**Background**

Small workshops build their own test rigs, feeders and camera slides, run them, and pay for their repairs. They need a ready-made belt driven linear actuator that bolts into such a machine and moves a light load along a straight line. We expect to sell 400 a year in small lots. Later orders will ask for other strokes.

**Goals**

- Travel of at least 300 mm.
- Speed of 333 mm/s without load, and 11 N of thrust.
- A payload of 0.55 kg with the travel upright, or a centred load of 50 N with it level.
- Return to a commanded position within 0.5 mm.
- Parts that wear or burn out can be changed with hand tools.
- A works cost of about €90, including assembly. A new stroke must not need new tooling.

**Constraints**

- It bolts down with M5 screws on two cross-members of the host. These are 40 mm wide, at 460 mm centres, and the actuator must bear on their full width.
- At most 650 mm long, 90 mm wide and 85 mm high over everything, measured from the mounting face.
- At most 1.5 kg, because some hosts carry the whole actuator on another axis.
- Loads are fixed with M5 screws on a 10 mm grid.
- The host supplies 24 V at 2 A through a two-phase stepper driver. It also has the home switches and the emergency stop. Its lead arrives from below.
- Fingers must be kept out of the places where the belt runs on to its pulleys. Each guard must take a 100 N push without touching a moving part.
- Indoor use, dry, with light dust; intermittent duty over one shift.

**Design reasoning**

## What the loads ask for

The upright case sets the thrust. The payload weighs 0.55 × 9.81 = 5.4 N and a carriage of about 0.12 kg adds 1.2 N. That leaves 4.4 N of the 11 N for friction and acceleration. Level, 50 N over four wheels is 12.5 N each.

The cross-members fix the bearing length at 460 + 40 = 500 mm. The 650 mm limit leaves 150 mm beyond it, so both pulleys can stand outside the ends.

## One bar as frame and track

| Choice | Taken | Alternative | Why the alternative loses |
|---|---|---|---|
| Guide | plastic wheels in the grooves of a V-Slot bar | steel ball rail on a base | needs a rail, a block and a base, against one sawn bar; the cost aim decides |
| Bar | 20 × 60 mm, on edge | 20 × 40 mm | the motor's downward socket would end 5 mm over the mounting face, with no room for a plug; here it has 25 mm |
| Belt return | through the bar's upper hollow | both runs above the bar | raises the shaft to about 70 mm and the motor's top to 91 mm, over the limit |
| Drive pulley | 30 teeth | 20 teeth | its 12.7 mm pitch diameter puts the return run at 48 mm height, in the metal round the top core hole |
| Motor | 35 mm long | 48 mm long | makes the width 32.5 + 13 + 48 = 93.5 mm |

The bar is aluminium: about 427 mm² × 500 mm × 2.7 g/cm³ = 0.58 kg. The same section in steel would weigh 1.7 kg. Another stroke needs only another saw cut and another length of belt.

The end plates cover 37.5 and 39 mm of the bar, the two buffers 25 mm each, and the carriage is 65 mm long. That leaves 308.5 mm between the buffers. I use 304 mm, with 2.25 mm spare at each end.

## Getting the belt past the bar

The 30-tooth GT2 pulley has a pitch radius of 60 / 2π = 9.55 mm. The idler's smooth 19 mm barrel carries the belt on its tooth tips, at a pitch radius of 10.50 mm. I therefore set the motor 1 mm higher than the idler, and the upper run is level within 0.05 mm. Its teeth dip up to 0.5 mm into the top groove and clear the V by 0.8 mm. Without the rise, that clearance at the motor end would be 0.1 mm.

Each belt end goes over the carriage plate's edge, down through a slot and back under its own run. Five teeth of the tail lock into the run, and two cable ties keep them in mesh. This costs almost nothing and needs no clamp.

## Thrust, speed and belt tension

- **Torque:** 11 N × 9.55 mm = 0.105 N m, a third of the motor's 0.31 N m holding torque. Holding torque corresponds to 32 N at the belt.
- **Speed:** 60 mm a turn makes 333 mm/s equal to 333 rpm. A full step is 0.3 mm, so the driver should microstep.
- **Tension:** 32 N in each run, set by pulling the idler plate outward with 64 N. At the end of the stroke nearly all the thrust comes off the short run. I estimate that 2.6 N remains there at 32 N thrust.
- **Motor bearings:** up to 96 N acts 16.5 mm in front of the front bearing's middle, and the bearings are 27 mm apart. The front one carries 96 × 43.5 / 27 = 155 N.
- **Idler plate:** I allow 128 N, which is 64 N in each run. At 1.2 N m, each M5 screw clamps with about 1200 / (0.2 × 5) = 1,200 N. Two screws at a friction of 0.15 hold 360 N, less what their locking patches take of the torque. The 128 N needs 0.43 N m a screw, so a patch may take 0.77 N m at most, to be measured.

## Taking the play out of the wheels

Four 24 mm wheels run in the bar's top side grooves, two on each side. Each has two 625 bearings with a 1 mm shim between their inner rings. Two wheels hang on plain spacers. The other two hang on hexagonal eccentrics, which move them 0.7 mm either way, and their axle nuts lock the setting. The nominal squeeze into the groove is 0.06 mm a wheel.

The 6 mm spacers hold the carriage plate 2.5 mm over the bar. The belt's fold hangs 1.4 mm below the plate and so clears the bar by 1.1 mm.

## Pieces without tooling

At 400 a year the cost aim rules out moulds and press tools. Flat pieces are cut, round ones turned and covers printed.

| Piece | Material | Process |
|---|---|---|
| Rail | aluminium 6063-T6 | anodised V-Slot bar, sawn |
| Carriage plate | aluminium 6061-T6, 3 mm | laser-cut, reamed, tapped, anodised |
| Motor and idler plates | aluminium 6061-T6, 3 mm | laser-cut, anodised |
| Wheels, idler pulley | acetal | turned |
| Plain and idler spacers | aluminium 6061-T6 | turned |
| Eccentric spacers | stainless steel 303 | hexagon bar, turned, bored off centre |
| Covers | PETG | printed face down |
| Buffers | soft chloroprene rubber | cut from 15 mm sheet, counterbored |
| Motor, drive pulley, belt, ties, bearings, shims, fasteners | – | bought |

Printing face down lets the cover walls, ribs and openings grow upward from a flat face.

## Wiring

The motor stands still, so no lead moves with the carriage. The host's lead plugs into the motor's socket from below, and the actuator's wiring ends there.

## Building and repairing it

1. Press the bearings into the wheels with a shim between each pair, build the carriage and roll it on with the eccentrics open. Then close them with a 10 mm spanner.
2. Slide in the slot nuts. Fit the motor with its plate and pulley, then the idler end, left loose.
3. Thread the belt, fold and tie its ends, pull the idler plate out and tighten it.
4. Push a buffer against each end plate's edge and screw it to the side slot. Fit each cover with one screw.

For a new belt, take off the covers and the idler end's buffer, loosen two screws and cut four ties. The idler can go 5 mm inward for tying. For a new motor, free the belt likewise, undo the motor plate's two screws and move plate and pulley to the new one. To change a wheel, take off the load, undo the wheel's nut, draw its axle screw out upward and pull the wheel out sideways.

## Check against the brief

| Target | Verdict |
|---|---|
| Travel 300 mm | 304 mm between the buffers, to be confirmed by their test, since each can grow by only 2 mm |
| 333 mm/s; 11 N | to be tested; the static torque is sufficient |
| 0.55 kg upright | missed: nothing holds the load when the power goes. The weight with the carriage takes 6.6 N of the 11 N; whether the other 4.4 N covers friction and acceleration is to be tested moving |
| 50 N level | 12.5 N a wheel when centred; wheel wear to be tested |
| Return within 0.5 mm | to be tested |
| Repair with hand tools | met; new wheel bearings are pressed in with a vice |
| €90 | not costed, to be done with the brake before release; served by the sawn bar, folded belt, short motor and lack of moulds |
| New stroke without tooling | met |
| Cross-members | met, 500 mm bar with an open slot underneath; the M5 slot nuts for it are not included |
| 650 × 90 × 85 mm | met without the brake, 585 × 80.5 × 74 mm; to be checked with it |
| 1.5 kg | met as drawn, about 1.1 kg; 0.4 kg is left for the brake |
| M5 on a 10 mm grid | met, nine tapped holes |
| 24 V, 2 A | met for the motor, if the driver is set to its rated 1.33 A a phase or less; the brake's supply is open |
| Guards, 100 N | to be tested: a finger probe at the cover walls, and the push, which has 2 mm free at the shaft's end. An opening 10 mm high over the belt would let a fingertip in, so the walls come down to 4 mm over the belt. That leaves 4.9 mm over the bar, and the belt meets the idler 16.5 mm behind the wall's face; ISO 13857 asks for 10 mm behind a slot of 4 to 6 mm |
| Dry, light dust, one shift | shielded bearings; life to be tested |

I accept these weak spots, except where a change is named:

- There is no brake, so an upright load falls when the power goes. Upright use needs a spring-applied brake that holds over 6.6 N at the belt; behind the motor only 90 − 80.5 = 9.5 mm is left, so its place, supply and cost have to be worked out.
- The drive runs open loop and cannot notice lost steps. One slip is four full steps, 1.2 mm, and breaks the 0.5 mm return, so the buyer must be asked whether the host can home again after a jam.
- The pulley overhangs, and its belt pull of 64 to 96 N is far over the 28 N, 20 mm from the face, that makers commonly allow on such a motor. This stays open: it needs a motor rated for the pull, or an outer bearing on the shaft.
- Load threads are only 3 mm deep, and a load screw may reach only 4.5 mm below the load face.
- Axle heads stand 1.6 mm over the load face, tie heads 3.8 mm and the drive cover 8.5 mm, so a large load needs spacers.
- The end plates have no dowels. Play at two screws 20 mm apart allows about 1.1° of tilt. That can lower the motor's shaft by 0.9 mm or the idler by 0.8 mm and leave the belt 0.2 mm from the V, less than its side play uses up, so both plates need a setting gauge.
- The carriage closes on the ends of its travel, and the host must guard that gap. Against the bare edge of an end plate it could crush a finger. The soft buffers, 25 mm long, must prevent this, to be tested with the 50 N load.

The missing brake and the motor's side load hold up the release of the model that follows.

design.py (build123d, millimetres) builds the pieces and their assembly, and ends with product, the parts list, where each made piece names the folder of its shop programs. Part 1 of 2:

FILE: design.py
"""Belt driven linear actuator: a four-wheel carriage on a V-Slot 20 x 60 rail, moved by a NEMA 17 stepper and a GT2 belt."""

import math

from build123d import *


# Rail: V-Slot 20 x 60, on edge along x
RAIL_L = 500
CELL = 20  # slot pitch, and the rail's width
CELLS = 3
RAIL_H = CELLS * CELL
RAIL_R = 1.5
V_MOUTH, THROAT, LIP = 9.2, 6.2, 1.8  # the V-Slot groove: its 90 degree V is the wheels' track, and its throat guides the slot nuts
CHAMBER_W, CORE_W, WEB = 11, 7.8, 1.5
CORE_HOLE = 4.2  # M5 core size
SCRIBE = 0.25  # drilling guide in each slot's floor
DIE_R = 0.4
AXIS_Z = RAIL_H - CELL / 2  # top side slots, wheels and idler
TRAVEL = RAIL_L - 196

# Standard parts
M5, M3 = 5, 3
M5_PITCH, M3_PITCH = 0.8, 0.5
M5_HOLE, M3_HOLE = 5.2, 3.4
BEARING_D, BEARING_BORE, BEARING_W = 16, 5, 5  # 625-2Z
INNER_RING_D, SHIELD_D, SHIELD_SUNK = 8.5, 13.6, 0.3
BEARING_PLAY = 0.02
SHIM_D, SHIM_BORE, SHIM_T = 8, 5.1, 1  # bears on inner rings only
PAIR_W = 2 * BEARING_W + SHIM_T
LOW_HEAD_D, LOW_HEAD_H = 9, 1.6
AXLE_SCREW_L = 28  # stands 2 or more out of the lock nut's nylon ring
LOCK_NUT_AF, LOCK_NUT_H, LOCK_NUT_THREAD = 8, 5, 3.5  # DIN 985 M5
SLOT_SCREW_L = 8  # with a nylon locking patch; 1.2 N m on the plates, 0.3 N m on the covers, and only half a turn past contact on the buffers' soft rubber
MOTOR_SCREW_L = 8  # 4 of it engage
WASHER_D, WASHER_BORE, WASHER_T = 5.6, 3.1, 1  # DIN 7980 spring washer, drawn flat
COVER_WASHER_D, COVER_WASHER_BORE, COVER_WASHER_T = 10, 5.3, 1  # ISO 7089 M5
SET_SCREW_L = 5  # fitted with threadlocker
SLOT_NUT_W, SLOT_NUT_T, SLOT_NUT_H = 10, 1.5, 3.2  # sliding T-nut, series 20
SLOT_NUT_NECK_W, SLOT_NUT_NECK_H = 6, 1.3  # the neck keys in the throat, so that two nuts line an end plate up with the slot
LEAD_IN = 0.3

# Wheels
WHEEL_D, WHEEL_W, WHEEL_TREAD = 24, 10.2, 6
SEAT_D = BEARING_D - 0.08  # press fit of a 625 bearing: 0.5% strain in acetal, still tight when warm
RIB_BORE = 14  # the rib between the outer rings
PRELOAD = 0.06  # the eccentrics squeeze each tyre into the V
WHEEL_Y = CELL / 2 + (WHEEL_D + WHEEL_TREAD - V_MOUTH) / 2 - PRELOAD
ROLLING_R = WHEEL_Y - CELL / 2 + (V_MOUTH - THROAT) / 4  # middle of the V's flank
WHEEL_X = 20
SPACER_D, SPACER_H = 10, 6
ECCENTRIC_AF, ECCENTRIC_THROW, ECCENTRIC_BORE = 10, 0.7, 5.1
COLLAR_HOLE, COLLAR_H = 7.2, 2.5
COLLAR_D = COLLAR_HOLE - 0.07  # turns freely in the anodised hole

# Carriage plate
PLATE_T, PLATE_R, GRID = 3, 3, 10
CARRIAGE_W = 65
CARRIAGE_X = -3
CARRIAGE_Z = AXIS_Z + PAIR_W / 2 + SHIM_T + SPACER_H  # underside
LONG_SLOT_L = 25
BELT_SLOT_X, BELT_SLOT_L, BELT_SLOT_W = 28, 9.5, 3  # the round ends centre the belt
BELT_SLOT_PITCH = 2 * GRID
FIXED_HOLES = [(x, WHEEL_Y) for x in (-WHEEL_X, 0, WHEEL_X)]  # the middle hole of each row is spare, for a single wheel
COLLAR_HOLES = [(x, -y) for x, y in FIXED_HOLES]
# Tapped M5 for the load, whose screws may reach 4.5 below the load face
LOAD_HOLES = [(0, 0), (-GRID, 0), (GRID, 0), (0, -GRID), (0, GRID), *[(x * GRID, y * GRID) for x in (-1, 1) for y in (-2, 2)]]

# End plates, each drawn about its shaft; the middle row of holes meets the rail's slot
MOTOR_X = -(RAIL_L / 2 + 24)
MOTOR_RISE = 1  # over the slot, so that the belt runs level and clear of the top groove
MOTOR_Z = AXIS_Z + MOTOR_RISE
IDLER_X = RAIL_L / 2 + 17  # with the belt tensioned; it can go 4.5 further out under its cover, and 5 in to tie the belt
MOTOR_PLATE_L, MOTOR_PLATE_W = 81, 39
MOTOR_PLATE_X0 = -MOTOR_PLATE_W / 2
MOTOR_PLATE_COLUMNS = (33, 53)
IDLER_PLATE_L, IDLER_PLATE_W, IDLER_PLATE_X0 = 69, 38, -56
IDLER_PLATE_COLUMNS = (-49, -29)  # the plate slides along the slot to tension the belt, and these screws clamp it
PLATE_ROWS = (-GRID, 0, GRID)
MOTOR_PLATE_HOLES = [(x, y - MOTOR_RISE) for x in MOTOR_PLATE_COLUMNS for y in PLATE_ROWS]
PLATE_BACK_Y = CELL / 2 + PLATE_T

# Motor, NEMA 17: four M3 on a 31 square, pilot 22 x 2, shaft 5 with a flat
MOTOR_W = 42.3
FRONT_BELL_L, STACK_L, REAR_BELL_L = 9.5, 15.5, 10
MOTOR_L = FRONT_BELL_L + STACK_L + REAR_BELL_L
BELL_CHAMFER, STACK_CHAMFER = 4.8, 7.5
NEMA_PITCH, PILOT_D, PILOT_H = 31, 22, 2
NEMA_HOLES = [(x * NEMA_PITCH / 2, y * NEMA_PITCH / 2) for x in (-1, 1) for y in (-1, 1)]
PILOT_HOLE = PILOT_D + 0.3
SHAFT_D, SHAFT_L, FLAT_L, FLAT_DEPTH = 5, 22, 20, 0.5
ROTOR_D, ROTOR_TEETH, MAGNET_D, MAGNET_GAP, AIR_GAP = 26, 50, 22, 1, 0.15
POLES, POLE_TEETH, POLE_W, SHOE_R, YOKE_R = 8, 6, 3.6, 14.4, 18.2
FORMER_T, FORMER_H, COIL_T = 0.6, 5, 2.6
BELL_FLOOR, BELL_BOSS_D, BELL_BORE = 3, 19, 9
FRONT_BEARING_Z, REAR_BEARING_Z = -6, -33
WAVE_WASHER_T = 0.5
MOTOR_TAP_L = 4.5  # the catalogue's depth of the four M3
TIE_SCREW_L, TIE_SCREW_SUNK = 26, 2.5
SOCKET_W, SOCKET_OUT, SOCKET_PINS, SOCKET_PITCH = 16, 4.5, 6, 2  # JST PH, on the underside
BOARD_T, BOARD_IN = 1, 12.5
STACK_Z = -FRONT_BELL_L - STACK_L / 2
REAR_Z = -FRONT_BELL_L - STACK_L
BOARD_Z = REAR_Z - FORMER_H
HOLDING_TORQUE, PHASE_AMPS = 0.31, 1.33
LONG_MOTOR_TORQUE = 0.54  # the series' 48 mm motor fits the same plate, and sets the load for strength

# Belt: GT2, 6 wide
BELT_PITCH, BELT_W, BELT_T = 2, 6, 1.38
TOOTH_H, CORD_DEPTH = 0.75, 0.254
TIP_R, FLANK_R, FLANK_OFFSET, ROOT_R = 0.555, 1, 0.4, 0.15  # the GT2 tooth form
BELT_BACK = BELT_T - TOOTH_H - CORD_DEPTH  # from the pitch line
BELT_TENSION = 32  # N in each run, so that neither goes slack before the motor slips
TIE_XS, TAIL_X = (38.5, 43.5), 47  # each end is folded back under its run and tied twice
MESH_X, MESH_H = 36.5, 0.6  # start and depth of the mesh: five teeth of the tail lock in the run
FOLD_T = 2 * BELT_T - MESH_H
FOLD_Z = 0.7  # the mesh, over the plate's underside
EYE_R, KNEE_R, RAMP_X = 2.5, 4, 57  # the pitch line round the plate's edge, into the fold and on to the run
TIE_W, TIE_T, TIE_HEAD_W, TIE_HEAD_H = 2.5, 1, 4.6, 3.6
TIE_SQUEEZE = 0.15  # keeps the teeth in mesh

# Drive pulley: a stock GT2 pulley of 30 teeth
PULLEY_TEETH = 30
LEAD = PULLEY_TEETH * BELT_PITCH  # mm a turn
PITCH_R = LEAD / (2 * math.pi)
RATED_THRUST, PEAK_THRUST, TOP_SPEED = 11, int(1000 * HOLDING_TORQUE / PITCH_R), 333  # N, N, mm/s
PULLEY_R, PULLEY_FACE = PITCH_R - CORD_DEPTH, 7
GROOVE_PLAY = 0.04  # round the belt's tooth
FLANGE_D, FLANGE_T = 22, 1
HUB_D, HUB_L = 16, 6
PULLEY_BORE = SHAFT_D + 0.02
FLANGE_Z = PULLEY_FACE / 2 + FLANGE_T
SET_SCREW_Z = -FLANGE_Z - HUB_L / 2
SET_SCREW_WAYS = [(1, 0), (0, 1)]  # the first meets the shaft's flat

# Idler pulley
IDLER_D, IDLER_W, IDLER_BARREL_D, IDLER_FLANGE_T = 22, 12.7, 19, 2.6  # the flanges keep the belt off rail and cover
IDLER_PITCH_R = IDLER_BARREL_D / 2 + TOOTH_H + CORD_DEPTH
RUN_Z = MOTOR_Z + PITCH_R + BELT_BACK  # the back of the upper run
IDLER_SPACER_H = CELL / 2 - PAIR_W / 2 - SHIM_T

# Covers
COVER_H, COVER_DEPTH, COVER_FACE_T, COVER_GAP, COVER_EDGE = 46, 24.6, 3, 0.5, 0.4
COVER_WALL = 2  # leaves 1.5 or more round the end plates, which covers their play on the rail
COVER_FACE_Y = -CELL / 2 - COVER_FACE_T
DRIVE_COVER_L, DRIVE_COVER_R = 47, 6
IDLER_COVER_L, IDLER_COVER_R = 37, 2
COVER_RAIL_R = 1.5  # corners at the rail's end
COVER_WINDOW_Y, COVER_WINDOW_LOW = -4.5, 20  # the wall toward the rail is open from here back, for the belt
COVER_WINDOW_TOP = RUN_Z + 4  # keeps fingertips out over the upper run
EAR_L, EAR_H, EAR_R, EAR_ROOT_R, EAR_HOLE, EAR_SCREW = 11, 20, 3, 1, 5.5, 5.5
KEY_H = 0.6  # two ridges behind the ear seat in the V and take the screw's force
RIB_W, RIB_OUT, RIB_PLAY = 4, 5, 0.2  # two ribs pass a knock on to the end plate
RING_D, RING_W, RING_DEPTH = 30, 1.2, 0.4
RING_TIE = 1
RELIEF_D, RELIEF_DEPTH = 12, 1  # keeps the face 2 from the shaft's end

# Buffers, one against each end plate's edge; their screws, washers and slot nuts are the covers'
BUFFER_L, BUFFER_H, BUFFER_W = 25, 36, 15
BUFFER_SCREW, BUFFER_BORE = 8, 11  # the screw's head is sunk, away from fingers

ON_FLOOR = (Align.CENTER, Align.CENTER, Align.MIN)
HANGING = (Align.CENTER, Align.CENTER, Align.MAX)


def mirrored(half):
    """A closed outline from its half with x > 0."""
    return [*half, *[(-x, y) for x, y in reversed(half) if x]]


def rail_section():
    """The extrusion's section, x across and y up."""
    face, floor, skew = CELL / 2, CORE_W / 2, WEB / math.sqrt(2)
    inside, wide = face - LIP, CHAMBER_W / 2
    slot_half = [(V_MOUTH / 2 + 1, face + 1), (THROAT / 2, face - (V_MOUTH - THROAT) / 2), (THROAT / 2, inside),
                 (wide, inside), (wide, wide + skew), (floor - skew, floor), (SCRIBE, floor), (0, floor - SCRIBE)]
    waist = face - wide - LIP
    hollow_quarter = [(floor - skew, face - floor), (face - waist - skew, waist), (inside, waist)]
    with BuildSketch() as slot:
        Polygon(*mirrored(slot_half)[::-1], align=None)
        fillet([v for v in slot.vertices() if 1 < abs(v.X) and v.Y < inside + 0.01 and not math.isclose(abs(v.X), THROAT / 2)], DIE_R)
    with BuildSketch() as hollow:
        Polygon(*mirrored([*hollow_quarter, *[(x, -y) for x, y in reversed(hollow_quarter)]])[::-1], align=None)
        fillet(hollow.vertices(), DIE_R)
    cores = [(0, CELL * (k + 0.5)) for k in range(CELLS)]
    with BuildSketch() as section:
        with Locations((0, RAIL_H / 2)):
            RectangleRounded(CELL, RAIL_H, RAIL_R)
        with Locations(*[Location(core, turn) for core in cores for turn in (90, -90)], Location(cores[0], 180), Location(cores[-1], 0)):
            add(slot.sketch, mode=Mode.SUBTRACT)
        with Locations(*[(0, CELL * k) for k in range(1, CELLS)]):
            add(hollow.sketch, mode=Mode.SUBTRACT)
        with Locations(*cores):
            Circle(CORE_HOLE / 2, mode=Mode.SUBTRACT)
    return section.sketch


def make_rail():
    section = rail_section()
    with BuildPart() as rail:
        with BuildSketch(Plane.YZ):
            add(section)
        extrude(amount=RAIL_L / 2, both=True)
    return rail.part


def make_carriage_plate():
    with BuildPart() as plate:
        with BuildSketch():
            RectangleRounded(CARRIAGE_W, CARRIAGE_W, PLATE_R)
            with GridLocations(2 * WHEEL_X, 0, 2, 1):
                SlotOverall(LONG_SLOT_L, M5_HOLE, rotation=90, mode=Mode.SUBTRACT)
            with GridLocations(2 * BELT_SLOT_X, BELT_SLOT_PITCH, 2, 3):
                SlotOverall(BELT_SLOT_L, BELT_SLOT_W, rotation=90, mode=Mode.SUBTRACT)
        extrude(amount=PLATE_T)
        with Locations(*FIXED_HOLES):
            Hole(M5_HOLE / 2)
        with Locations(*LOAD_HOLES):
            Hole(M5 / 2)
        with Locations(*[Location((x, y, 0), (180, 0, 0)) for x, y in COLLAR_HOLES]):
            CounterSinkHole(COLLAR_HOLE / 2, COLLAR_HOLE / 2 + LEAD_IN, counter_sink_angle=90)
    return plate.part


def make_motor_plate():
    with BuildPart() as plate:
        with BuildSketch():
            with Locations((MOTOR_PLATE_X0 + MOTOR_PLATE_L / 2, 0)):
                RectangleRounded(MOTOR_PLATE_L, MOTOR_PLATE_W, PLATE_R)
        extrude(amount=PLATE_T)
        Hole(PILOT_HOLE / 2)  # NEMA 17 face
        with Locations(*NEMA_HOLES):
            Hole(M3_HOLE / 2)
        with Locations(*MOTOR_PLATE_HOLES):
            Hole(M5_HOLE / 2)
    return plate.part


def make_idler_plate():
    with BuildPart() as plate:
        with BuildSketch():
            with Locations((IDLER_PLATE_X0 + IDLER_PLATE_L / 2, 0)):
                RectangleRounded(IDLER_PLATE_L, IDLER_PLATE_W, PLATE_R)
        extrude(amount=PLATE_T)
        with Locations((0, 0), *[(x, y) for x in IDLER_PLATE_COLUMNS for y in PLATE_ROWS]):
            Hole(M5_HOLE / 2)
    return plate.part


def bearing_shell(outside):
    """A shell for two 625 bearings against a middle rib; outside is its contour (r, z) from the middle to one face."""
    face = outside[-1][1]
    half = [*outside, (SEAT_D / 2 + LEAD_IN, face), (SEAT_D / 2, face - LEAD_IN), (SEAT_D / 2, SHIM_T / 2), (RIB_BORE / 2, SHIM_T / 2)]
    with BuildPart() as shell:
        with BuildSketch(Plane.XZ):
            Polygon(*half, *[(r, -z) for r, z in reversed(half)], align=None)
        revolve(axis=Axis.Z)
    return shell.part


def make_wheel():
    flank = (WHEEL_W - WHEEL_TREAD) / 2
    return bearing_shell([(WHEEL_D / 2, WHEEL_TREAD / 2), (WHEEL_D / 2 - flank, WHEEL_W / 2)])


def make_idler_pulley():
    inner = IDLER_W / 2 - IDLER_FLANGE_T
    return bearing_shell([(IDLER_BARREL_D / 2, inner), (IDLER_D / 2, inner), (IDLER_D / 2, IDLER_W / 2)])


def spacer(height):
    with BuildPart() as ring:
        Cylinder(SPACER_D / 2, height, align=ON_FLOOR)
        Hole(M5_HOLE / 2)
        chamfer(ring.edges().filter_by(GeomType.CIRCLE), LEAD_IN)
    return ring.part


def make_plain_spacer():
    return spacer(SPACER_H)


def make_idler_spacer():
    return spacer(IDLER_SPACER_H)


def make_eccentric_spacer():
    with BuildPart() as eccentric:
        with BuildSketch():
            RegularPolygon(ECCENTRIC_AF / 2, 6, major_radius=False)
        extrude(amount=SPACER_H)
        with Locations((0, 0, SPACER_H)):
            Cylinder(COLLAR_D / 2, COLLAR_H, align=ON_FLOOR)
        chamfer(eccentric.edges().sort_by(Axis.Z)[-1], LEAD_IN / 2)
        with Locations(Location((ECCENTRIC_THROW, 0, 0), (180, 0, 0))):
            CounterSinkHole(ECCENTRIC_BORE / 2, ECCENTRIC_BORE / 2 + LEAD_IN, counter_sink_angle=90)
    return eccentric.part


def cover(length, far_r, side, slot_y, relief):
    """A cover lying on its face, z = 0. Its wall toward the rail is x = 0, it reaches out to x = side * length, and its ear lies on the slot at slot_y."""
    middle, room_h, to_plate = side * length / 2, COVER_H - 2 * COVER_WALL, CELL - RIB_PLAY
    window_top = AXIS_Z + slot_y - COVER_WINDOW_TOP  # the cover's y points down in the assembly
    with BuildPart() as shell:
        with BuildSketch() as outline:
            with Locations((middle, 0)):
                Rectangle(length, COVER_H)
            fillet([v for v in outline.vertices() if abs(v.X) > 1], far_r)
            fillet([v for v in outline.vertices() if abs(v.X) < 0.01], COVER_RAIL_R)
        extrude(amount=COVER_DEPTH)
        with BuildSketch() as face:
            add(outline.sketch)
            with Locations((0, slot_y)):
                RectangleRounded(2 * EAR_L, EAR_H, EAR_R)
            fillet([v for v in face.vertices() if abs(v.X) < 0.01 and math.isclose(abs(v.Y - slot_y), EAR_H / 2)], EAR_ROOT_R)
        extrude(amount=COVER_FACE_T)
        chamfer(shell.edges().group_by(Axis.Z)[0], COVER_EDGE)
        with BuildSketch(Plane.XY.offset(COVER_FACE_T)):
            with Locations((middle, 0)):
                RectangleRounded(length - 2 * COVER_WALL, room_h, max(far_r - COVER_WALL, 1))
        extrude(amount=COVER_DEPTH, mode=Mode.SUBTRACT)
        with Locations((0, window_top, COVER_WINDOW_Y - COVER_FACE_Y)):
            Box(length, COVER_WINDOW_LOW - window_top, COVER_DEPTH, align=(Align.CENTER, Align.MIN, Align.MIN), mode=Mode.SUBTRACT)
        with Locations((0, 0, COVER_FACE_T + to_plate)):
            Box(length, room_h, COVER_DEPTH, align=ON_FLOOR, mode=Mode.SUBTRACT)
        with Locations((middle, 0, COVER_FACE_T)):
            with GridLocations(0, room_h - RIB_OUT, 1, 2):
                Box(RIB_W, RIB_OUT, to_plate, align=ON_FLOOR)
        with BuildSketch(Plane((0, slot_y, COVER_FACE_T), x_dir=(0, 1, 0), z_dir=(1, 0, 0))):
            Polygon((THROAT / 2, 0), (V_MOUTH / 2, 0), (V_MOUTH / 2 - KEY_H, KEY_H), (THROAT / 2, KEY_H), align=None)
            mirror(about=Plane.YZ)
        extrude(amount=EAR_L, dir=(-side, 0, 0))
        with Locations((-side * EAR_SCREW, slot_y)):
            Hole(EAR_HOLE / 2)
        if relief:
            with Locations((middle, 0, COVER_FACE_T)):
                Cylinder(RELIEF_D / 2, RELIEF_DEPTH, align=HANGING, mode=Mode.SUBTRACT)
            with BuildSketch():
                with Locations((middle, 0)):
                    Circle(RING_D / 2 + RING_W)
                    Circle(RING_D / 2, mode=Mode.SUBTRACT)
                    Rectangle(RING_TIE, COVER_H, mode=Mode.SUBTRACT)
            extrude(amount=RING_DEPTH, mode=Mode.SUBTRACT)
    return shell.part


def make_drive_cover():
    return cover(DRIVE_COVER_L, DRIVE_COVER_R, -1, MOTOR_RISE, relief=True)


def make_idler_cover():
    return cover(IDLER_COVER_L, IDLER_COVER_R, 1, 0, relief=False)


def make_buffer():
    """x = 0 bears on an end plate's edge, and z = 0 on the rail's side."""
    with BuildPart() as block:
        with Locations((BUFFER_L / 2, 0, 0)):
            Box(BUFFER_L, BUFFER_H, BUFFER_W, align=ON_FLOOR)
        with Locations((BUFFER_SCREW, 0, BUFFER_W)):
            CounterBoreHole(EAR_HOLE / 2, BUFFER_BORE / 2, BUFFER_W - COVER_FACE_T)
    return block.part


# Bought fasteners and bearings


def socket_screw(d, length, head_d, head_h, edge_r, key, key_depth):
    with BuildPart() as screw:
        Cylinder(head_d / 2, head_h, align=ON_FLOOR)
        fillet(screw.edges().sort_by(Axis.Z)[-1], edge_r)
        Cylinder(d / 2, length, align=HANGING)
        chamfer(screw.edges().sort_by(Axis.Z)[0], 0.12 * d)
        with BuildSketch(Plane.XY.offset(head_h)):
            RegularPolygon(key / 2, 6, major_radius=False)
        extrude(amount=-key_depth, mode=Mode.SUBTRACT)
    return screw.part


def make_axle_screw():
    return socket_screw(M5, AXLE_SCREW_L, LOW_HEAD_D, LOW_HEAD_H, 0.7, 3, 2.5)


def make_plate_screw():
    return socket_screw(M5, SLOT_SCREW_L, LOW_HEAD_D, LOW_HEAD_H, 0.7, 3, 2.5)


def make_motor_screw():
    return socket_screw(M3, MOTOR_SCREW_L, 5.5, 3, 0.3, 2.5, 1.6)


def make_cover_screw():
    """ISO 7380 M5."""
    with BuildPart() as screw:
        with BuildSketch(Plane.XZ):
            with BuildLine():
                Polyline((1.9, 2.75), (0, 2.75), (0, -SLOT_SCREW_L), (1.9, -SLOT_SCREW_L), (M5 / 2, 0.6 - SLOT_SCREW_L), (M5 / 2, 0), (4.75, 0), (4.75, 0.4))
                RadiusArc((4.75, 0.4), (1.9, 2.75), -5)
            make_face()
        revolve(axis=Axis.Z)
        with BuildSketch(Plane.XY.offset(2.75)):
            RegularPolygon(1.5, 6, major_radius=False)
        extrude(amount=-1.8, mode=Mode.SUBTRACT)
    return screw.part


def make_set_screw():
    """ISO 4026 M3."""
    with BuildPart() as screw:
        Cylinder(M3 / 2, SET_SCREW_L, align=HANGING)
        chamfer(screw.edges().sort_by(Axis.Z)[0], 0.36)
        with BuildSketch():
            RegularPolygon(0.75, 6, major_radius=False)
        extrude(amount=-1.6, mode=Mode.SUBTRACT)
    return screw.part


def make_lock_nut():
    """DIN 985 M5: the hexagon, and the collar that holds the nylon ring."""
    with BuildPart() as nut:
        with BuildSketch():
            RegularPolygon(LOCK_NUT_AF / 2, 6, major_radius=False)
        extrude(amount=LOCK_NUT_THREAD)
        Cone(LOCK_NUT_AF / 2, LOCK_NUT_AF / 2 + 2 * LOCK_NUT_THREAD, LOCK_NUT_THREAD, align=ON_FLOOR, mode=Mode.INTERSECT)
        Cylinder(LOCK_NUT_AF / 2 - 0.2, LOCK_NUT_H, align=ON_FLOOR)
        fillet(nut.edges().sort_by(Axis.Z)[-1], 0.6)
        Hole(M5 / 2)
    return nut.part


def make_slot_nut():
    """z = 0 bears behind the slot's lips."""
    wide, neck = SLOT_NUT_W / 2, SLOT_NUT_NECK_W / 2
    half = [(wide - SLOT_NUT_H + SLOT_NUT_T, -SLOT_NUT_H), (wide, -SLOT_NUT_T), (wide, 0), (neck, 0), (neck, SLOT_NUT_NECK_H)]
    with BuildPart() as nut:
        with BuildSketch(Plane.YZ):
            Polygon(*mirrored(half), align=None)
        extrude(amount=wide, both=True)
        Hole(M5 / 2)
    return nut.part


def ring(d, bore, height):
    with BuildPart() as washer:
        Cylinder(d / 2, height, align=ON_FLOOR)
        Hole(bore / 2)
    return washer.part


def make_cover_washer():
    return ring(COVER_WASHER_D, COVER_WASHER_BORE, COVER_WASHER_T)


def make_spring_washer():
    return ring(WASHER_D, WASHER_BORE, WASHER_T)


def make_shim():
    return ring(SHIM_D, SHIM_BORE, SHIM_T)


def make_bearing_inner():
    return ring(INNER_RING_D, BEARING_BORE, BEARING_W)


def make_bearing_outer():
    """The outer ring with its balls and shields."""
    with BuildPart() as outer:
        Cylinder(BEARING_D / 2, BEARING_W, align=ON_FLOOR)
        chamfer(outer.edges().filter_by(GeomType.CIRCLE), 0.2)
        with Locations((0, 0, 0), (0, 0, BEARING_W)):
            Cylinder(SHIELD_D / 2, 2 * SHIELD_SUNK, mode=Mode.SUBTRACT)
        Hole((INNER_RING_D + BEARING_PLAY) / 2)
    return outer.part


# The bought motor: its mounting face is z = 0, and the shaft points to +z


def motor_outline(corner):
    with BuildSketch() as outline:
        Rectangle(MOTOR_W, MOTOR_W)
        chamfer(outline.vertices(), corner)
        fillet(outline.vertices(), 2)
    return outline.sketch


def octagon(apothem):
    with BuildSketch() as outline:
        RegularPolygon(apothem, POLES, major_radius=False, rotation=180 / POLES)
    return outline.sketch


def make_motor_front_bell():
    with BuildPart() as bell:
        extrude(motor_outline(BELL_CHAMFER), amount=-FRONT_BELL_L)
        chamfer(bell.edges().group_by(Axis.Z)[-1], 0.4)
        Cylinder(PILOT_D / 2, PILOT_H, align=ON_FLOOR)
        extrude(Pos(0, 0, -BELL_FLOOR) * octagon(YOKE_R + 0.1), amount=-FRONT_BELL_L, mode=Mode.SUBTRACT)
        Cylinder(BELL_BOSS_D / 2, -FRONT_BEARING_Z, align=HANGING)
        with Locations((0, 0, FRONT_BEARING_Z)):
            Cylinder(BEARING_D / 2, BEARING_W, align=ON_FLOOR, mode=Mode.SUBTRACT)
        Hole(BELL_BORE / 2)
        with Locations(*NEMA_HOLES):
            Hole(M3 / 2)
    return bell.part


def make_motor_rear_bell():
    with BuildPart() as bell:
        extrude(Pos(0, 0, REAR_Z) * motor_outline(BELL_CHAMFER), amount=-REAR_BELL_L)
        chamfer(bell.edges().group_by(Axis.Z)[0], 0.6)
        extrude(Pos(0, 0, REAR_Z) * octagon(YOKE_R + 0.1), amount=BELL_FLOOR - REAR_BELL_L, mode=Mode.SUBTRACT)
        with Locations((0, 0, REAR_BEARING_Z)):
            Cylinder(BELL_BOSS_D / 2, BEARING_W, align=ON_FLOOR)
        with Locations((0, 0, REAR_BEARING_Z - WAVE_WASHER_T)):
            Cylinder(BEARING_D / 2, REAR_BELL_L, align=ON_FLOOR, mode=Mode.SUBTRACT)
        with Locations((0, -MOTOR_W / 2, REAR_Z)):
            Box(SOCKET_W, 8, FORMER_H + BOARD_T, align=HANGING, mode=Mode.SUBTRACT)
        with Locations(Location((0, 0, -MOTOR_L), (180, 0, 0))):
            Hole(BELL_BORE / 2)
            with Locations(*NEMA_HOLES):
                CounterBoreHole(M3_HOLE / 2, 3, TIE_SCREW_SUNK)
    return bell.part


def pole_shoes(inner_r):
    with BuildSketch() as shoes:
        Circle(SHOE_R)
        Circle(inner_r, mode=Mode.SUBTRACT)
        with PolarLocations(SHOE_R, POLES, start_angle=180 / POLES):
            Rectangle(6, 1.2, mode=Mode.SUBTRACT)
    return shoes.sketch


def make_motor_stator():
    bore, step = ROTOR_D / 2 + AIR_GAP, 360 / ROTOR_TEETH
    yoke, room, shoes = motor_outline(STACK_CHAMFER), octagon(YOKE_R), pole_shoes(bore)
    with BuildPart() as stator:
        with BuildSketch(Plane.XY.offset(REAR_Z)):
            add(yoke)
            add(room, mode=Mode.SUBTRACT)
            add(shoes)
            with PolarLocations((SHOE_R + YOKE_R) / 2, POLES):
                Rectangle(YOKE_R - SHOE_R + 1, POLE_W)
            for gap in range(1, POLE_TEETH):
                with PolarLocations(bore, POLES, start_angle=(gap - POLE_TEETH / 2) * step):
                    Rectangle(1.2, 0.8, mode=Mode.SUBTRACT)
            with Locations(*NEMA_HOLES):
                Circle(M3_HOLE / 2, mode=Mode.SUBTRACT)
        extrude(amount=STACK_L)
    return stator.part


def make_motor_coil_former():
    """z = 0 lies on the end of the stack."""
    outer, inner, guards = octagon(YOKE_R), octagon(YOKE_R - FORMER_T), pole_shoes(SHOE_R - FORMER_T)
    with BuildPart() as former:
        with BuildSketch():
            add(outer)
            add(inner, mode=Mode.SUBTRACT)
        extrude(amount=FORMER_H)
        extrude(guards, amount=FORMER_T + COIL_T)
        with PolarLocations((SHOE_R + YOKE_R - FORMER_T) / 2, POLES):
            Box(YOKE_R - SHOE_R, POLE_W, FORMER_T, align=ON_FLOOR)
    return former.part


def make_motor_coil():
    """The winding of the pole on +x."""
    long = STACK_L + 2 * FORMER_T
    with BuildPart() as coil:
        with BuildSketch(Plane.YZ.offset(SHOE_R)):
            with Locations((0, STACK_Z)):
                RectangleRounded(POLE_W + 2 * COIL_T, long + 2 * COIL_T, COIL_T)
                Rectangle(POLE_W, long, mode=Mode.SUBTRACT)
        extrude(amount=YOKE_R - FORMER_T - SHOE_R)
    return coil.part


def make_motor_rotor():
    """Shaft, spacers, disc magnet and two toothed caps, half a tooth apart."""
    cap = (STACK_L - MAGNET_GAP) / 2
    with BuildPart() as rotor:
        with Locations((0, 0, REAR_BEARING_Z)):
            Cylinder(SHAFT_D / 2, SHAFT_L - REAR_BEARING_Z, align=ON_FLOOR)
        chamfer(rotor.edges().filter_by(GeomType.CIRCLE), LEAD_IN)
        with Locations((SHAFT_D / 2, 0, SHAFT_L)):
            Box(2 * FLAT_DEPTH, SHAFT_D, FLAT_L, align=HANGING, mode=Mode.SUBTRACT)
        with Locations((0, 0, FRONT_BEARING_Z)):
            Cylinder(SHIM_D / 2, FRONT_BEARING_Z - REAR_BEARING_Z - BEARING_W, align=HANGING)
        with Locations((0, 0, STACK_Z)):
            Cylinder(MAGNET_D / 2, MAGNET_GAP)
        for z, turn in ((REAR_Z, 0), (STACK_Z + MAGNET_GAP / 2, 180 / ROTOR_TEETH)):
            with BuildSketch(Plane.XY.offset(z)):
                Circle(ROTOR_D / 2)
                with PolarLocations(ROTOR_D / 2, ROTOR_TEETH, start_angle=turn):
                    Rectangle(1.4, 0.9, mode=Mode.SUBTRACT)
            extrude(amount=cap)
    return rotor.part


def make_motor_wave_washer():
    return ring(BEARING_D - 0.2, 12, WAVE_WASHER_T)


def make_motor_tie_screw():
    with BuildPart() as screw:
        Cylinder(2.7, 2.2, align=ON_FLOOR)
        fillet(screw.edges().sort_by(Axis.Z)[-1], 1)
        Cylinder(M3 / 2, TIE_SCREW_L, align=HANGING)
        with Locations((0, 0, 2.2), Location((0, 0, 2.2), (0, 0, 90))):
            Box(3, 0.7, 1.4, align=HANGING, mode=Mode.SUBTRACT)
    return screw.part


def make_motor_board():
    """Joins the coil ends to the socket's pins."""
    out = MOTOR_W / 2 + SOCKET_OUT
    with BuildPart() as board:
        with Locations((0, -(out + BOARD_IN) / 2, BOARD_Z)):
            Box(SOCKET_W, out - BOARD_IN, BOARD_T, align=HANGING)
    return board.part


def make_motor_socket():
    """JST PH, six ways, with its keyway; open downward."""
    mouth, deep = -MOTOR_W / 2 - SOCKET_OUT, MOTOR_W / 2 + SOCKET_OUT - YOKE_R
    with BuildPart() as socket:
        with Locations((0, mouth + deep / 2, BOARD_Z)):
            Box(SOCKET_W, deep, FORMER_H, align=ON_FLOOR)
        with Locations((0, mouth, BOARD_Z + FORMER_H / 2)):
            Box(SOCKET_W - 2.6, 10, FORMER_H - 1.4, mode=Mode.SUBTRACT)
            Box(SOCKET_W / 2, 7, FORMER_H, align=ON_FLOOR, mode=Mode.SUBTRACT)
        with Locations((0, mouth + 3.5, BOARD_Z + 2)):
            with GridLocations(SOCKET_PITCH, 0, SOCKET_PINS, 1):
                Box(0.5, 4, 0.5)
    return socket.part


# The bought pulley, belt and ties


def make_drive_pulley():
    """z = 0 is the belt's middle; the hub points to the motor."""
    face, end = PULLEY_FACE / 2, -FLANGE_Z - HUB_L
    flank_r, flank_angle = FLANK_R + GROOVE_PLAY, math.degrees(math.atan2(TOOTH_H - TIP_R, FLANK_OFFSET))
    with BuildSketch() as groove:  # GT2: a round bottom between two flaring flanks
        with BuildLine():
            flank = CenterArc((0, -FLANK_OFFSET), flank_r, 90, flank_angle)
            bottom = ThreePointArc(flank @ 1, (-TOOTH_H - GROOVE_PLAY, 0), ((flank @ 1).X, -(flank @ 1).Y))
            other = TangentArc(bottom @ 1, (0, FLANK_OFFSET - flank_r), tangent=bottom % 1)
            Line(other @ 1, flank @ 0)
        make_face()
    with BuildPart() as pulley:
        with BuildSketch() as teeth:
            Circle(PULLEY_R)
            with PolarLocations(PULLEY_R, PULLEY_TEETH):
                add(groove.sketch, mode=Mode.SUBTRACT)
            fillet([v for v in teeth.vertices() if math.isclose(math.hypot(v.X, v.Y), PULLEY_R, abs_tol=0.001)], ROOT_R)
        extrude(amount=face, both=True)
        with Locations((0, 0, face), (0, 0, -FLANGE_Z)):
            Cylinder(FLANGE_D / 2, FLANGE_T, align=ON_FLOOR)
        with Locations((0, 0, end)):
            Cylinder(HUB_D / 2, HUB_L, align=ON_FLOOR)
        chamfer(pulley.edges().sort_by(Axis.Z)[0], LEAD_IN)
        with Locations(Location((0, 0, end), (180, 0, 0))):
            CounterSinkHole(PULLEY_BORE / 2, PULLEY_BORE / 2 + LEAD_IN, counter_sink_angle=90)
        with Locations(*[Plane((0, 0, SET_SCREW_Z), z_dir=(x, y, 0)) for x, y in SET_SCREW_WAYS]):
            Cylinder(M3 / 2, HUB_D, align=ON_FLOOR, mode=Mode.SUBTRACT)
    return pulley.part


def tooth_form():
    """The GT2 tooth as points (along the belt, off its land) on five arcs: root, flank, tip, flank, root."""
    flank, tip, down = Vector(-FLANK_OFFSET, 0), Vector(0, TOOTH_H - TIP_R), Vector(0, -1)
    root = flank + Vector(math.sqrt((FLANK_R + ROOT_R) ** 2 - ROOT_R**2), ROOT_R)
    low, high = (root - flank).normalized(), (tip - flank).normalized()
    half = [root + down * ROOT_R, root + (down - low).normalized() * ROOT_R, *[flank + way * FLANK_R for way in (low, (low + high).normalized(), high)]]
    return mirrored([*[(p.X, p.Y) for p in half], (0, TOOTH_H)])[::-1]


def toothed_edges(line, one_at):
    """The toothed side, on the left of a pitch line, from the first whole tooth to the last; one tooth stands at the length one_at."""
    form, length, edges = tooth_form(), line.length, []
    first = (one_at - BELT_PITCH / 2) % BELT_PITCH + BELT_PITCH / 2
    for k in range(int((length - first) / BELT_PITCH + 0.5)):
        spots = [((first + k * BELT_PITCH + along) / length, CORD_DEPTH + off) for along, off in form]
        points = [line @ at + (line % at).rotate(Axis.Z, 90) * off for at, off in spots]
        if edges:
            edges.append(Edge.make_line(edges[-1] @ 1, points[0]))
        edges += [Edge.make_three_point_arc(*points[n:n + 3]) for n in range(0, len(points) - 1, 2)]
    return edges


def belt_edges(bends, offset=0):
    """Straights and arcs round bends (centre, pitch radius), offset toward the belt's back; a negative radius bends it over its back."""
    runs = []
    for (a, ra), (b, rb) in zip(bends, bends[1:]):
        out = (b - a).normalized().rotate(Axis.Z, -math.degrees(math.acos((ra - rb) / (b - a).length)))
        runs.append(Edge.make_line(a + out * (ra + offset), b + out * (rb + offset)))
    return [runs[0], *[edge for run, following in zip(runs, runs[1:]) for edge in (Edge.make_tangent_arc(run @ 1, run % 1, following @ 0), following)]]


def make_belt():
    """The upper run, the drive pulley's wrap, the return through the rail's upper hollow, and the idler's wrap."""
    # The belt is one open length. Its track stands still and is drawn as a loop; its two ends ride on that track with the carriage
    pulleys = 2 * [(Vector(IDLER_X, AXIS_Z), IDLER_PITCH_R), (Vector(MOTOR_X, MOTOR_Z), PITCH_R)]
    way, back = belt_edges(pulleys)[:-1], belt_edges(pulleys, BELT_BACK)[:-1]
    to_groove = way[0].length + PITCH_R * math.radians((way[0] @ 1 - Vector(MOTOR_X, MOTOR_Z)).get_angle(Vector(-1, 0)))
    teeth = toothed_edges(Wire(way), to_groove)
    inside = Wire([*teeth, Edge.make_line(teeth[-1] @ 1, teeth[0] @ 0)])
    with BuildPart() as belt:
        extrude(Plane.XZ.offset(-BELT_W / 2) * Face(Wire(back), [inside]), amount=BELT_W, clean=False)
    return belt.part


def make_belt_end():
    """The run goes over the carriage's edge, down through its slot and back under itself, tooth in tooth; the origin is the carriage's middle, level with the mesh."""
    bar = CARRIAGE_W / 2 - BELT_SLOT_X - BELT_SLOT_W / 2
    eye, strand, track = Vector(CARRIAGE_W / 2 - bar / 2, PLATE_T / 2 - FOLD_Z), FOLD_T / 2 - BELT_BACK, RUN_Z - CARRIAGE_Z - FOLD_Z
    bends = [(Vector(RAMP_X, track - BELT_T), 0), (Vector(TAIL_X, strand - KNEE_R), KNEE_R), (Vector(MESH_X, strand + KNEE_R), -KNEE_R),
             (eye, EYE_R), (Vector(MESH_X, -strand - KNEE_R), -KNEE_R), (Vector(TAIL_X, -strand), 0)]
    way, back = belt_edges(bends), belt_edges(bends, BELT_BACK)
    to_eye, round_eye = (sum(edge.length for edge in part) for part in (way[:3], way[3:-1]))
    teeth = toothed_edges(Wire(way), to_eye + round_eye / 2 + BELT_PITCH / 4)  # so the tail's teeth fall between the run's
    with BuildPart() as end:
        with BuildSketch(Plane.XZ):
            with BuildLine():
                add(back + teeth)
                Line(back[0] @ 0, teeth[0] @ 0)
                Polyline(teeth[-1] @ 1, (TAIL_X, CORD_DEPTH - strand), back[-1] @ 1)
            make_face()
            with Locations(eye):
                Rectangle(bar, PLATE_T, mode=Mode.SUBTRACT)  # the plate's edge beds into the teeth
        extrude(amount=BELT_W / 2, both=True)
        split(bisect_by=Plane.XY.offset(track))
    return end.part


def make_cable_tie():
    """Drawn tight round run and tail, and cut off at the head."""
    opening = FOLD_T - TIE_SQUEEZE
    with BuildPart() as tie:
        with BuildSketch(Plane.YZ):
            RectangleRounded(BELT_W + 2 * TIE_T, opening + 2 * TIE_T, TIE_T)
            Rectangle(BELT_W, opening, mode=Mode.SUBTRACT)
        extrude(amount=TIE_W / 2, both=True)
        with BuildSketch(Plane.XY.offset((opening + TIE_T) / 2)):
            with Locations((0, BELT_W / 2 - TIE_T / 2)):
                RectangleRounded(TIE_HEAD_W, TIE_HEAD_W, 0.8)
        extrude(amount=TIE_HEAD_H)
        with Locations((0, (BELT_W + TIE_T) / 2, (opening + TIE_T) / 2 + TIE_HEAD_H)):
            Box(TIE_W, TIE_T, 2)
            with Locations((0, -1.5 * TIE_T)):
                Box(TIE_W, 2 * TIE_T, TIE_HEAD_H / 2, align=HANGING, mode=Mode.SUBTRACT)  # the pawl's window
    return tie.part

if __name__ == "__main__":
    wheel, inner, outer, shim = make_wheel(), make_bearing_inner(), make_bearing_outer(), make_shim()
    axle_screw, lock_nut, slot_nut = make_axle_screw(), make_lock_nut(), make_slot_nut()
    plain_spacer, eccentric = make_plain_spacer(), make_eccentric_spacer()
    plate_screw, cover_screw, motor_screw, set_screw = make_plate_screw(), make_cover_screw(), make_motor_screw(), make_set_screw()
    belt_end, tie, spring_washer, cover_washer = make_belt_end(), make_cable_tie(), make_spring_washer(), make_cover_washer()
    former, coil, tie_screw, buffer = make_motor_coil_former(), make_motor_coil(), make_motor_tie_screw(), make_buffer()

    TO_FRONT, TO_BACK, OVER = Rot(90, 0, 0), Rot(-90, 0, 0), Rot(180, 0, 0)  # a piece's z to -y, +y and -z
    carriage = Pos(CARRIAGE_X, 0, CARRIAGE_Z)
    folds = [carriage * Pos(0, 0, FOLD_Z) * Rot(0, 0, turn) for turn in (180, 0)]
    motor = Pos(MOTOR_X, PLATE_BACK_Y, MOTOR_Z) * TO_FRONT
    pulley = Pos(MOTOR_X, 0, MOTOR_Z) * TO_FRONT
    idler = Pos(IDLER_X, 0, AXIS_Z) * TO_FRONT
    # The eccentrics stand at mid-throw, so that they can open or close the wheels by the same amount.
    collars = [Pos(CARRIAGE_X + side * WHEEL_X, -WHEEL_Y, CARRIAGE_Z - SPACER_H) * Rot(0, 0, 90 - side * 90) for side in (-1, 1)]
    wheel_spots = [(CARRIAGE_X + side * WHEEL_X, WHEEL_Y, AXIS_Z) for side in (-1, 1)] + [(CARRIAGE_X + side * (WHEEL_X + ECCENTRIC_THROW), -WHEEL_Y, AXIS_Z) for side in (-1, 1)]
    wheels = [Pos(spot) for spot in wheel_spots]
    bearings = [axle * Pos(0, 0, z) for axle in (*wheels, idler) for z in (SHIM_T / 2, -PAIR_W / 2)]
    motor_bearings = [motor * Pos(0, 0, z) for z in (FRONT_BEARING_Z, REAR_BEARING_Z)]
    plate_screw_xs = [MOTOR_X + x for x in MOTOR_PLATE_COLUMNS] + [IDLER_X + x for x in IDLER_PLATE_COLUMNS]
    cover_x = RAIL_L / 2 + COVER_GAP
    cover_screw_xs = [side * (cover_x - EAR_SCREW) for side in (-1, 1)]
    plate_edges = ((MOTOR_X + MOTOR_PLATE_X0 + MOTOR_PLATE_L, 0), (IDLER_X + IDLER_PLATE_X0, 180))
    buffers = [Pos(x, CELL / 2, AXIS_Z) * TO_BACK * Rot(0, 0, turn) for x, turn in plate_edges]

    assembly = Compound(children=[
        Location() * make_rail(),  # Rail-1
        carriage * make_carriage_plate(),  # Carriage plate-1
        *[axle * wheel for axle in wheels],  # Wheel
        *[place * inner for place in bearings],  # Bearing inner
        *[place * outer for place in bearings],  # Bearing outer
        *[axle * Pos(0, 0, -SHIM_T / 2) * shim for axle in (*wheels, idler)],  # Shim
        *[axle * Pos(0, 0, PAIR_W / 2) * shim for axle in (*wheels, idler)],  # Shim
        idler * Pos(0, 0, -PAIR_W / 2 - SHIM_T) * shim,  # Shim-11
        *[axle * Pos(0, 0, PAIR_W / 2 + SHIM_T) * plain_spacer for axle in wheels[:2]],  # Plain spacer
        *[place * eccentric for place in collars],  # Eccentric spacer
        *[axle * Pos(0, 0, CARRIAGE_Z + PLATE_T - AXIS_Z) * axle_screw for axle in wheels],  # Axle screw
        *[axle * Pos(0, 0, -PAIR_W / 2) * OVER * lock_nut for axle in wheels],  # Lock nut
        motor * make_motor_plate(),  # Motor plate-1
        motor * make_motor_front_bell(),  # Motor front bell-1
        motor * make_motor_stator(),  # Motor stator-1
        motor * make_motor_rear_bell(),  # Motor rear bell-1
        *[motor * place * former for place in (Pos(0, 0, -FRONT_BELL_L), Pos(0, 0, REAR_Z) * OVER)],  # Motor coil former
        *[motor * Rot(0, 0, k * 360 / POLES) * coil for k in range(POLES)],  # Motor coil
        motor * make_motor_rotor(),  # Motor rotor-1
        *[place * inner for place in motor_bearings],  # Motor bearing inner
        *[place * outer for place in motor_bearings],  # Motor bearing outer
        motor * Pos(0, 0, REAR_BEARING_Z - WAVE_WASHER_T) * make_motor_wave_washer(),  # Motor wave washer-1
        *[motor * Pos(x, y, TIE_SCREW_SUNK - MOTOR_L) * OVER * tie_screw for x, y in NEMA_HOLES],  # Motor tie screw
        motor * make_motor_board(),  # Motor board-1
        motor * make_motor_socket(),  # Motor socket-1
        *[motor * Pos(x, y, PLATE_T) * spring_washer for x, y in NEMA_HOLES],  # Spring washer
        *[motor * Pos(x, y, PLATE_T + WASHER_T) * motor_screw for x, y in NEMA_HOLES],  # Motor screw
        pulley * make_drive_pulley(),  # Drive pulley-1
        pulley * Pos(SHAFT_D / 2 - FLAT_DEPTH + SET_SCREW_L, 0, SET_SCREW_Z) * Rot(0, 90, 0) * set_screw,  # Set screw-1
        pulley * Pos(0, SHAFT_D / 2 + SET_SCREW_L, SET_SCREW_Z) * Rot(-90, 0, 0) * set_screw,  # Set screw-2
        idler * Pos(0, 0, -PLATE_BACK_Y) * make_idler_plate(),  # Idler plate-1
        idler * make_idler_pulley(),  # Idler pulley-1
        idler * Pos(0, 0, -CELL / 2) * make_idler_spacer(),  # Idler spacer-1
        idler * Pos(0, 0, PAIR_W / 2 + SHIM_T) * axle_screw,  # Axle screw-5
        idler * Pos(0, 0, -PLATE_BACK_Y) * OVER * lock_nut,  # Lock nut-5
        *[Pos(x, PLATE_BACK_Y, AXIS_Z) * TO_BACK * plate_screw for x in plate_screw_xs],  # Plate screw
        *[Pos(x, CELL / 2 - LIP, AXIS_Z) * TO_BACK * slot_nut for x in plate_screw_xs],  # Slot nut
        *[Pos(x, LIP - CELL / 2, AXIS_Z) * TO_FRONT * slot_nut for x in cover_screw_xs],  # Slot nut
        Location() * make_belt(),  # Belt-1
        *[fold * belt_end for fold in folds],  # Belt end
        *[fold * Pos(x, 0, 0) * Rot(0, 0, head) * tie for fold in folds for x, head in zip(TIE_XS, (180, 0))],  # Cable tie
        Pos(-cover_x, COVER_FACE_Y, MOTOR_Z) * TO_BACK * make_drive_cover(),  # Drive cover-1
        Pos(cover_x, COVER_FACE_Y, AXIS_Z) * TO_BACK * make_idler_cover(),  # Idler cover-1
        *[Pos(x, COVER_FACE_Y, AXIS_Z) * TO_FRONT * cover_washer for x in cover_screw_xs],  # Cover washer
        *[Pos(x, COVER_FACE_Y - COVER_WASHER_T, AXIS_Z) * TO_FRONT * cover_screw for x in cover_screw_xs],  # Cover screw
        *[place * buffer for place in buffers],  # Buffer
        *[place * Pos(BUFFER_SCREW, 0, -LIP) * slot_nut for place in buffers],  # Slot nut
        *[place * Pos(BUFFER_SCREW, 0, COVER_FACE_T) * cover_washer for place in buffers],  # Cover washer
        *[place * Pos(BUFFER_SCREW, 0, COVER_FACE_T + COVER_WASHER_T) * cover_screw for place in buffers],  # Cover screw
    ])

    def copies(name, *numbers):
        return [f"{name}-{n}" for n in numbers]

    def made(name, material, finish, **more):
        return {name: {"folder": name.lower().replace(" ", "_"), "material": material, "finish": finish, **more}}

    def motor_part(name, material, finish, grams, **more):
        return {f"Motor {name}": {"bought": STEPPER, "material": material, "finish": finish, "grams": grams, **more}}

    def thread(male, d, pitch, start, end):
        return {"male": male, "d": d, "pitch": pitch, "from": start, "to": end}

    def low_head_screw(length, grams):
        return {"bought": f"low profile socket screw M5x{length}", "material": "bolt steel 23MnB4", "finish": "blackened steel", "grams": grams,
                "threads": [thread(True, M5, M5_PITCH, [0, 0, 0], [0, 0, -length])]}

    def coil_lead(angle, pin):
        """From the coil at that angle to the board's pad behind that pin of the socket."""
        coil_r, pad_x = (SHOE_R + YOKE_R - FORMER_T) / 2, (pin - (SOCKET_PINS + 1) / 2) * SOCKET_PITCH
        start = Vector(coil_r, 0, REAR_Z - FORMER_T - COIL_T).rotate(Axis.Z, angle)
        pad = Vector(pad_x, -BOARD_IN - 0.8, BOARD_Z)
        bow = Vector((start.X + pad.X) / 2, (start.Y + pad.Y) / 2, BOARD_Z + 0.8)
        return {"d": 0.35, "finish": "copper", "through": [["frame", list((motor * Pos(point)).position)] for point in (start, bow, pad)]}

    def bearing_pair(name, shell, n, way):
        """Presses two bearings into the shell of axle n, with the shim between them."""
        back = [-v for v in way]
        return {"group": name, "steps": [
            {"put": [shell]},
            {"put": [f"Bearing inner-{2 * n}", f"Bearing outer-{2 * n}"], "from": back, "travel": 10},
            {"put": [f"Shim-{n}"], "from": way, "travel": 10},
            {"put": [f"Bearing inner-{2 * n - 1}", f"Bearing outer-{2 * n - 1}"], "from": way, "travel": 10}]}

    STEPPER = f"NEMA 17 stepper motor 42 x {MOTOR_L:g}, 1.8 deg, {PHASE_AMPS} A, {HOLDING_TORQUE} N m"
    BELT = {"bought": f"GT2 timing belt {BELT_W} mm, open length", "material": "rubber CR", "finish": "black rubber"}
    ALUMINIUM, BLACK = "aluminium 6061-T6", "black anodised"
    UP, DOWN, FRONT, BACK, LEFT, RIGHT = [0, 0, 1], [0, 0, -1], [0, -1, 0], [0, 1, 0], [-1, 0, 0], [1, 0, 0]
    FOUR = (1, 2, 3, 4)
    motor_case = ["Motor front bell-1", "Motor stator-1", "Motor rear bell-1", *copies("Motor coil former", 1, 2), *copies("Motor coil", *range(1, POLES + 1)),
                  *copies("Motor bearing outer", 1, 2), "Motor wave washer-1", *copies("Motor tie screw", *FOUR), "Motor board-1", "Motor socket-1"]
    motor_rotor = ["Motor rotor-1", *copies("Motor bearing inner", 1, 2)]
    # The carriage plate meets the buffers a little beyond each end of the working stroke.
    low_stop = MOTOR_X + MOTOR_PLATE_X0 + MOTOR_PLATE_L + BUFFER_L + CARRIAGE_W / 2 - CARRIAGE_X
    high_stop = IDLER_X + IDLER_PLATE_X0 - BUFFER_L - CARRIAGE_W / 2 - CARRIAGE_X
    home = (low_stop + high_stop - TRAVEL) / 2
    load_face = [CARRIAGE_X, 0, CARRIAGE_Z + PLATE_T]

    product = {
        "name": "Belt driven linear actuator, V-Slot 20 x 60, NEMA 17",
        "yearly": 400,
        "pieces": {
            **made("Rail", "aluminium 6063-T6", "silver anodised aluminium"),
            **made("Carriage plate", ALUMINIUM, BLACK, threads=[thread(False, M5, M5_PITCH, [x, y, PLATE_T], [x, y, 0]) for x, y in LOAD_HOLES]),
            **made("Motor plate", ALUMINIUM, BLACK),
            **made("Idler plate", ALUMINIUM, BLACK),
            **made("Wheel", "acetal (POM)", "black plastic"),
            **made("Idler pulley", "acetal (POM)", "black plastic"),
            **made("Plain spacer", ALUMINIUM, "aluminium"),
            **made("Idler spacer", ALUMINIUM, "aluminium"),
            **made("Eccentric spacer", "stainless steel 303", "stainless steel"),
            **made("Drive cover", "PETG", "#e0680f plastic"),
            **made("Idler cover", "PETG", "#e0680f plastic"),
            **made("Buffer", "rubber CR", "black rubber"),
            "Bearing inner": {"bought": "BEARING 625"},
            "Bearing outer": {"bought": "BEARING 625"},
            "Shim": {"bought": "precision shim washer 5 x 8 x 1", "material": "stainless steel 304", "finish": "stainless steel", "grams": 0.25},
            "Axle screw": low_head_screw(AXLE_SCREW_L, 4.3),
            "Plate screw": low_head_screw(SLOT_SCREW_L, 1.7),
            "Lock nut": {"bought": "nylon-insert lock nut DIN 985 M5", "material": "cold-heading steel C10C", "finish": "zinc steel", "grams": 1.1,
                         "threads": [thread(False, M5, M5_PITCH, [0, 0, 0], [0, 0, LOCK_NUT_THREAD])]},
            "Slot nut": {"bought": "sliding T-nut M5, series 20", "material": "mild steel S235", "finish": "zinc steel", "grams": 2.2,
                         "threads": [thread(False, M5, M5_PITCH, [0, 0, SLOT_NUT_NECK_H], [0, 0, -SLOT_NUT_H])]},
            "Cover screw": {"bought": f"ISO7380 M5x{SLOT_SCREW_L}", "finish": "stainless steel"},
            "Cover washer": {"bought": "ISO7089 M5", "finish": "stainless steel"},
            "Motor screw": {"bought": f"ISO4762 M3x{MOTOR_SCREW_L}"},
            "Spring washer": {"bought": "spring lock washer DIN 7980 M3", "material": "spring steel", "finish": "zinc steel", "grams": 0.1},
            "Set screw": {"bought": f"ISO4026 M3x{SET_SCREW_L}"},
            "Drive pulley": {"bought": f"GT2 timing pulley, {PULLEY_TEETH} teeth, flanged, bore {SHAFT_D}, for a {BELT_W} mm belt", "material": ALUMINIUM, "finish": "aluminium", "grams": 9,
                             "threads": [thread(False, M3, M3_PITCH, *[[x * d / 2, y * d / 2, SET_SCREW_Z] for d in (HUB_D, SHAFT_D)]) for x, y in SET_SCREW_WAYS]},
            "Belt": {**BELT, "grams": 9},
            "Belt end": {**BELT, "grams": 0.4},
            "Cable tie": {"bought": "cable tie 2.5 x 100", "material": "PA6", "finish": "black plastic", "grams": 0.15, "flexible": True},
            # One bought motor; its parts' masses are estimates, and the rotor's shaft, caps and magnet are one solid
            **motor_part("front bell", "aluminium A380", "#2b2a2a paint", 23,
                         threads=[thread(False, M3, M3_PITCH, [x, y, 0], [x, y, -MOTOR_TAP_L]) for x, y in NEMA_HOLES]),
            **motor_part("stator", "electrical steel M400-50A", "#1c1c1c paint", 92),
            **motor_part("rear bell", "aluminium A380", "#2b2a2a paint", 22),
            **motor_part("coil former", "PA6", "white plastic", 0.7),
            **motor_part("coil", "copper", "copper", 2.8),
            **motor_part("rotor", "steel C45", "steel", 66),
            **motor_part("bearing inner", "bearing steel 100Cr6", "steel", 1.4),
            **motor_part("bearing outer", "bearing steel 100Cr6", "steel", 3.4),
            **motor_part("wave washer", "spring steel", "blackened steel", 0.2),
            **motor_part("tie screw", "cold-heading steel C10C", "zinc steel", 1.5),
            **motor_part("board", "FR4", "green plastic", 0.4),
            **motor_part("socket", "PA6", "white plastic", 0.5),
        },
        "bodies": {
            "frame": ["Rail-1"],
            "carriage": ["Carriage plate-1", *copies("Plain spacer", 1, 2), *copies("Eccentric spacer", 1, 2), *copies("Axle screw", *FOUR),
                         *copies("Lock nut", *FOUR), *copies("Bearing inner", *range(1, 9)), *copies("Shim", *FOUR, 6, 7, 8, 9),
                         *copies("Belt end", 1, 2), *copies("Cable tie", *FOUR)],
            "rotor": [*motor_rotor, "Drive pulley-1", *copies("Set screw", 1, 2)],
            "idler": ["Idler pulley-1", *copies("Bearing outer", 9, 10)],
            **{f"wheel {n}": [f"Wheel-{n}", *copies("Bearing outer", 2 * n - 1, 2 * n)] for n in FOUR},
        },
        "joins": [
            *[[f"Bearing outer-{k}", f"Wheel-{n}", "press"] for n in FOUR for k in (2 * n - 1, 2 * n)],
            *[[f"Bearing outer-{k}", "Idler pulley-1", "press"] for k in (9, 10)],
            # Each eye holds the plate's edge, the meshed teeth carry the pull, and the ties keep the mesh shut
            *[[f"Cable tie-{k}", f"Belt end-{n}", "tie"] for n in (1, 2) for k in (2 * n - 1, 2 * n)],
        ],
        # Two settings are drawn clamped and have no joint: the eccentrics (0.7 each way, by a 10 mm spanner, locked by the axle nuts)
        # and the idler plate (pulled outward with twice BELT_TENSION, and locked there by its two screws)
        "joints": [
            {"name": "carriage", "type": "slide", "on": "frame", "moves": "carriage", "at": [CARRIAGE_X, 0, AXIS_Z], "axis": RIGHT, "range": [low_stop, high_stop]},
            {"name": "motor", "type": "hinge", "on": "frame", "moves": "rotor", "at": [MOTOR_X, 0, MOTOR_Z], "axis": BACK},
            {"name": "idler", "type": "hinge", "on": "frame", "moves": "idler", "at": [IDLER_X, 0, AXIS_Z], "axis": BACK},
            *[{"name": f"wheel {n}", "type": "hinge", "on": "carriage", "moves": f"wheel {n}", "at": spot, "axis": UP} for n, spot in zip(FOUR, wheel_spots)],
        ],
        "stops": [
            {"joint": "carriage", "at": low_stop, "between": ["Carriage plate-1", "Buffer-1"]},
            {"joint": "carriage", "at": high_stop, "between": ["Carriage plate-1", "Buffer-2"]},
        ],
        "couples": [
            {"follows": "motor", "drive": "carriage", "ratio": 360 / LEAD, "between": ["Drive pulley-1", "Belt end-1"], "belt": "Belt-1"},
            {"follows": "idler", "drive": "motor", "ratio": PITCH_R / IDLER_PITCH_R, "between": ["Idler pulley-1", "Drive pulley-1"], "belt": "Belt-1"},
            *[{"follows": f"wheel {n}", "drive": "carriage", "ratio": math.copysign(math.degrees(1 / ROLLING_R), -y), "between": [f"Wheel-{n}", "Rail-1"], "friction": True}
              for n, (_, y, _) in zip(FOUR, wheel_spots)],
        ],
        "drives": [{"joint": "carriage", "by": ["Motor stator-1", "Motor rotor-1"], "rated": RATED_THRUST, "peak": PEAK_THRUST, "speed": TOP_SPEED, "brake": False}],
        "tools": [{"on": "Carriage plate-1", "at": load_face, "payload_kg": 0.55}],
        # Supply: 24 V, 2 A from the host machine's chopper driver, set to 1.25 A a phase (1.33 A at most); the host's stop button cuts it.
        # Its lead plugs into the motor's JST PH socket (2 A a pin): phase A on pins 1 and 4, phase B on pins 3 and 6.
        # The actuator has no brake, encoder, switch or fan, and its wiring ends at that socket.
        "cables": [coil_lead(180, 1), coil_lead(225, 3), coil_lead(270, 4), coil_lead(315, 6)],
        "order": [
            {"put": ["Rail-1"]},
            {"group": "carriage", "steps": [
                {"put": ["Carriage plate-1"]},
                {"put": [*copies("Plain spacer", 1, 2), *copies("Eccentric spacer", 1, 2)], "from": DOWN, "travel": 10},
                {"put": copies("Axle screw", *FOUR), "from": UP, "travel": 35},
                {"put": copies("Shim", 6, 7, 8, 9), "from": DOWN, "travel": 25},
                *[bearing_pair(f"wheel {n}", f"Wheel-{n}", n, UP) for n in FOUR],
                *[{"put": [f"@wheel {n}"], "from": DOWN, "travel": 25} for n in FOUR],
                {"put": copies("Lock nut", *FOUR), "from": DOWN, "travel": 12}]},
            # It rolls on with the eccentrics open, and they are closed on the rail
            {"put": ["@carriage"], "from": RIGHT, "travel": RAIL_L / 2 + CARRIAGE_W},
            {"put": copies("Slot nut", 7), "from": LEFT, "travel": 60},
            {"put": copies("Slot nut", 2), "from": LEFT, "travel": 45},
            {"put": copies("Slot nut", 1, 5), "from": LEFT, "travel": 25},
            {"put": copies("Slot nut", 8), "from": RIGHT, "travel": 60},
            {"put": copies("Slot nut", 3), "from": RIGHT, "travel": 45},
            {"put": copies("Slot nut", 4, 6), "from": RIGHT, "travel": 25},
            {"group": "drive", "steps": [
                {"put": motor_case + motor_rotor},
                {"put": ["Motor plate-1"], "from": FRONT, "travel": 30},
                {"put": copies("Spring washer", *FOUR), "from": FRONT, "travel": 30},
                {"put": copies("Motor screw", *FOUR), "from": FRONT, "travel": 30},
                {"put": ["Drive pulley-1"], "from": FRONT, "travel": 25},
                {"put": ["Set screw-1"], "from": RIGHT, "travel": 12},
                {"put": ["Set screw-2"], "from": UP, "travel": 12}]},
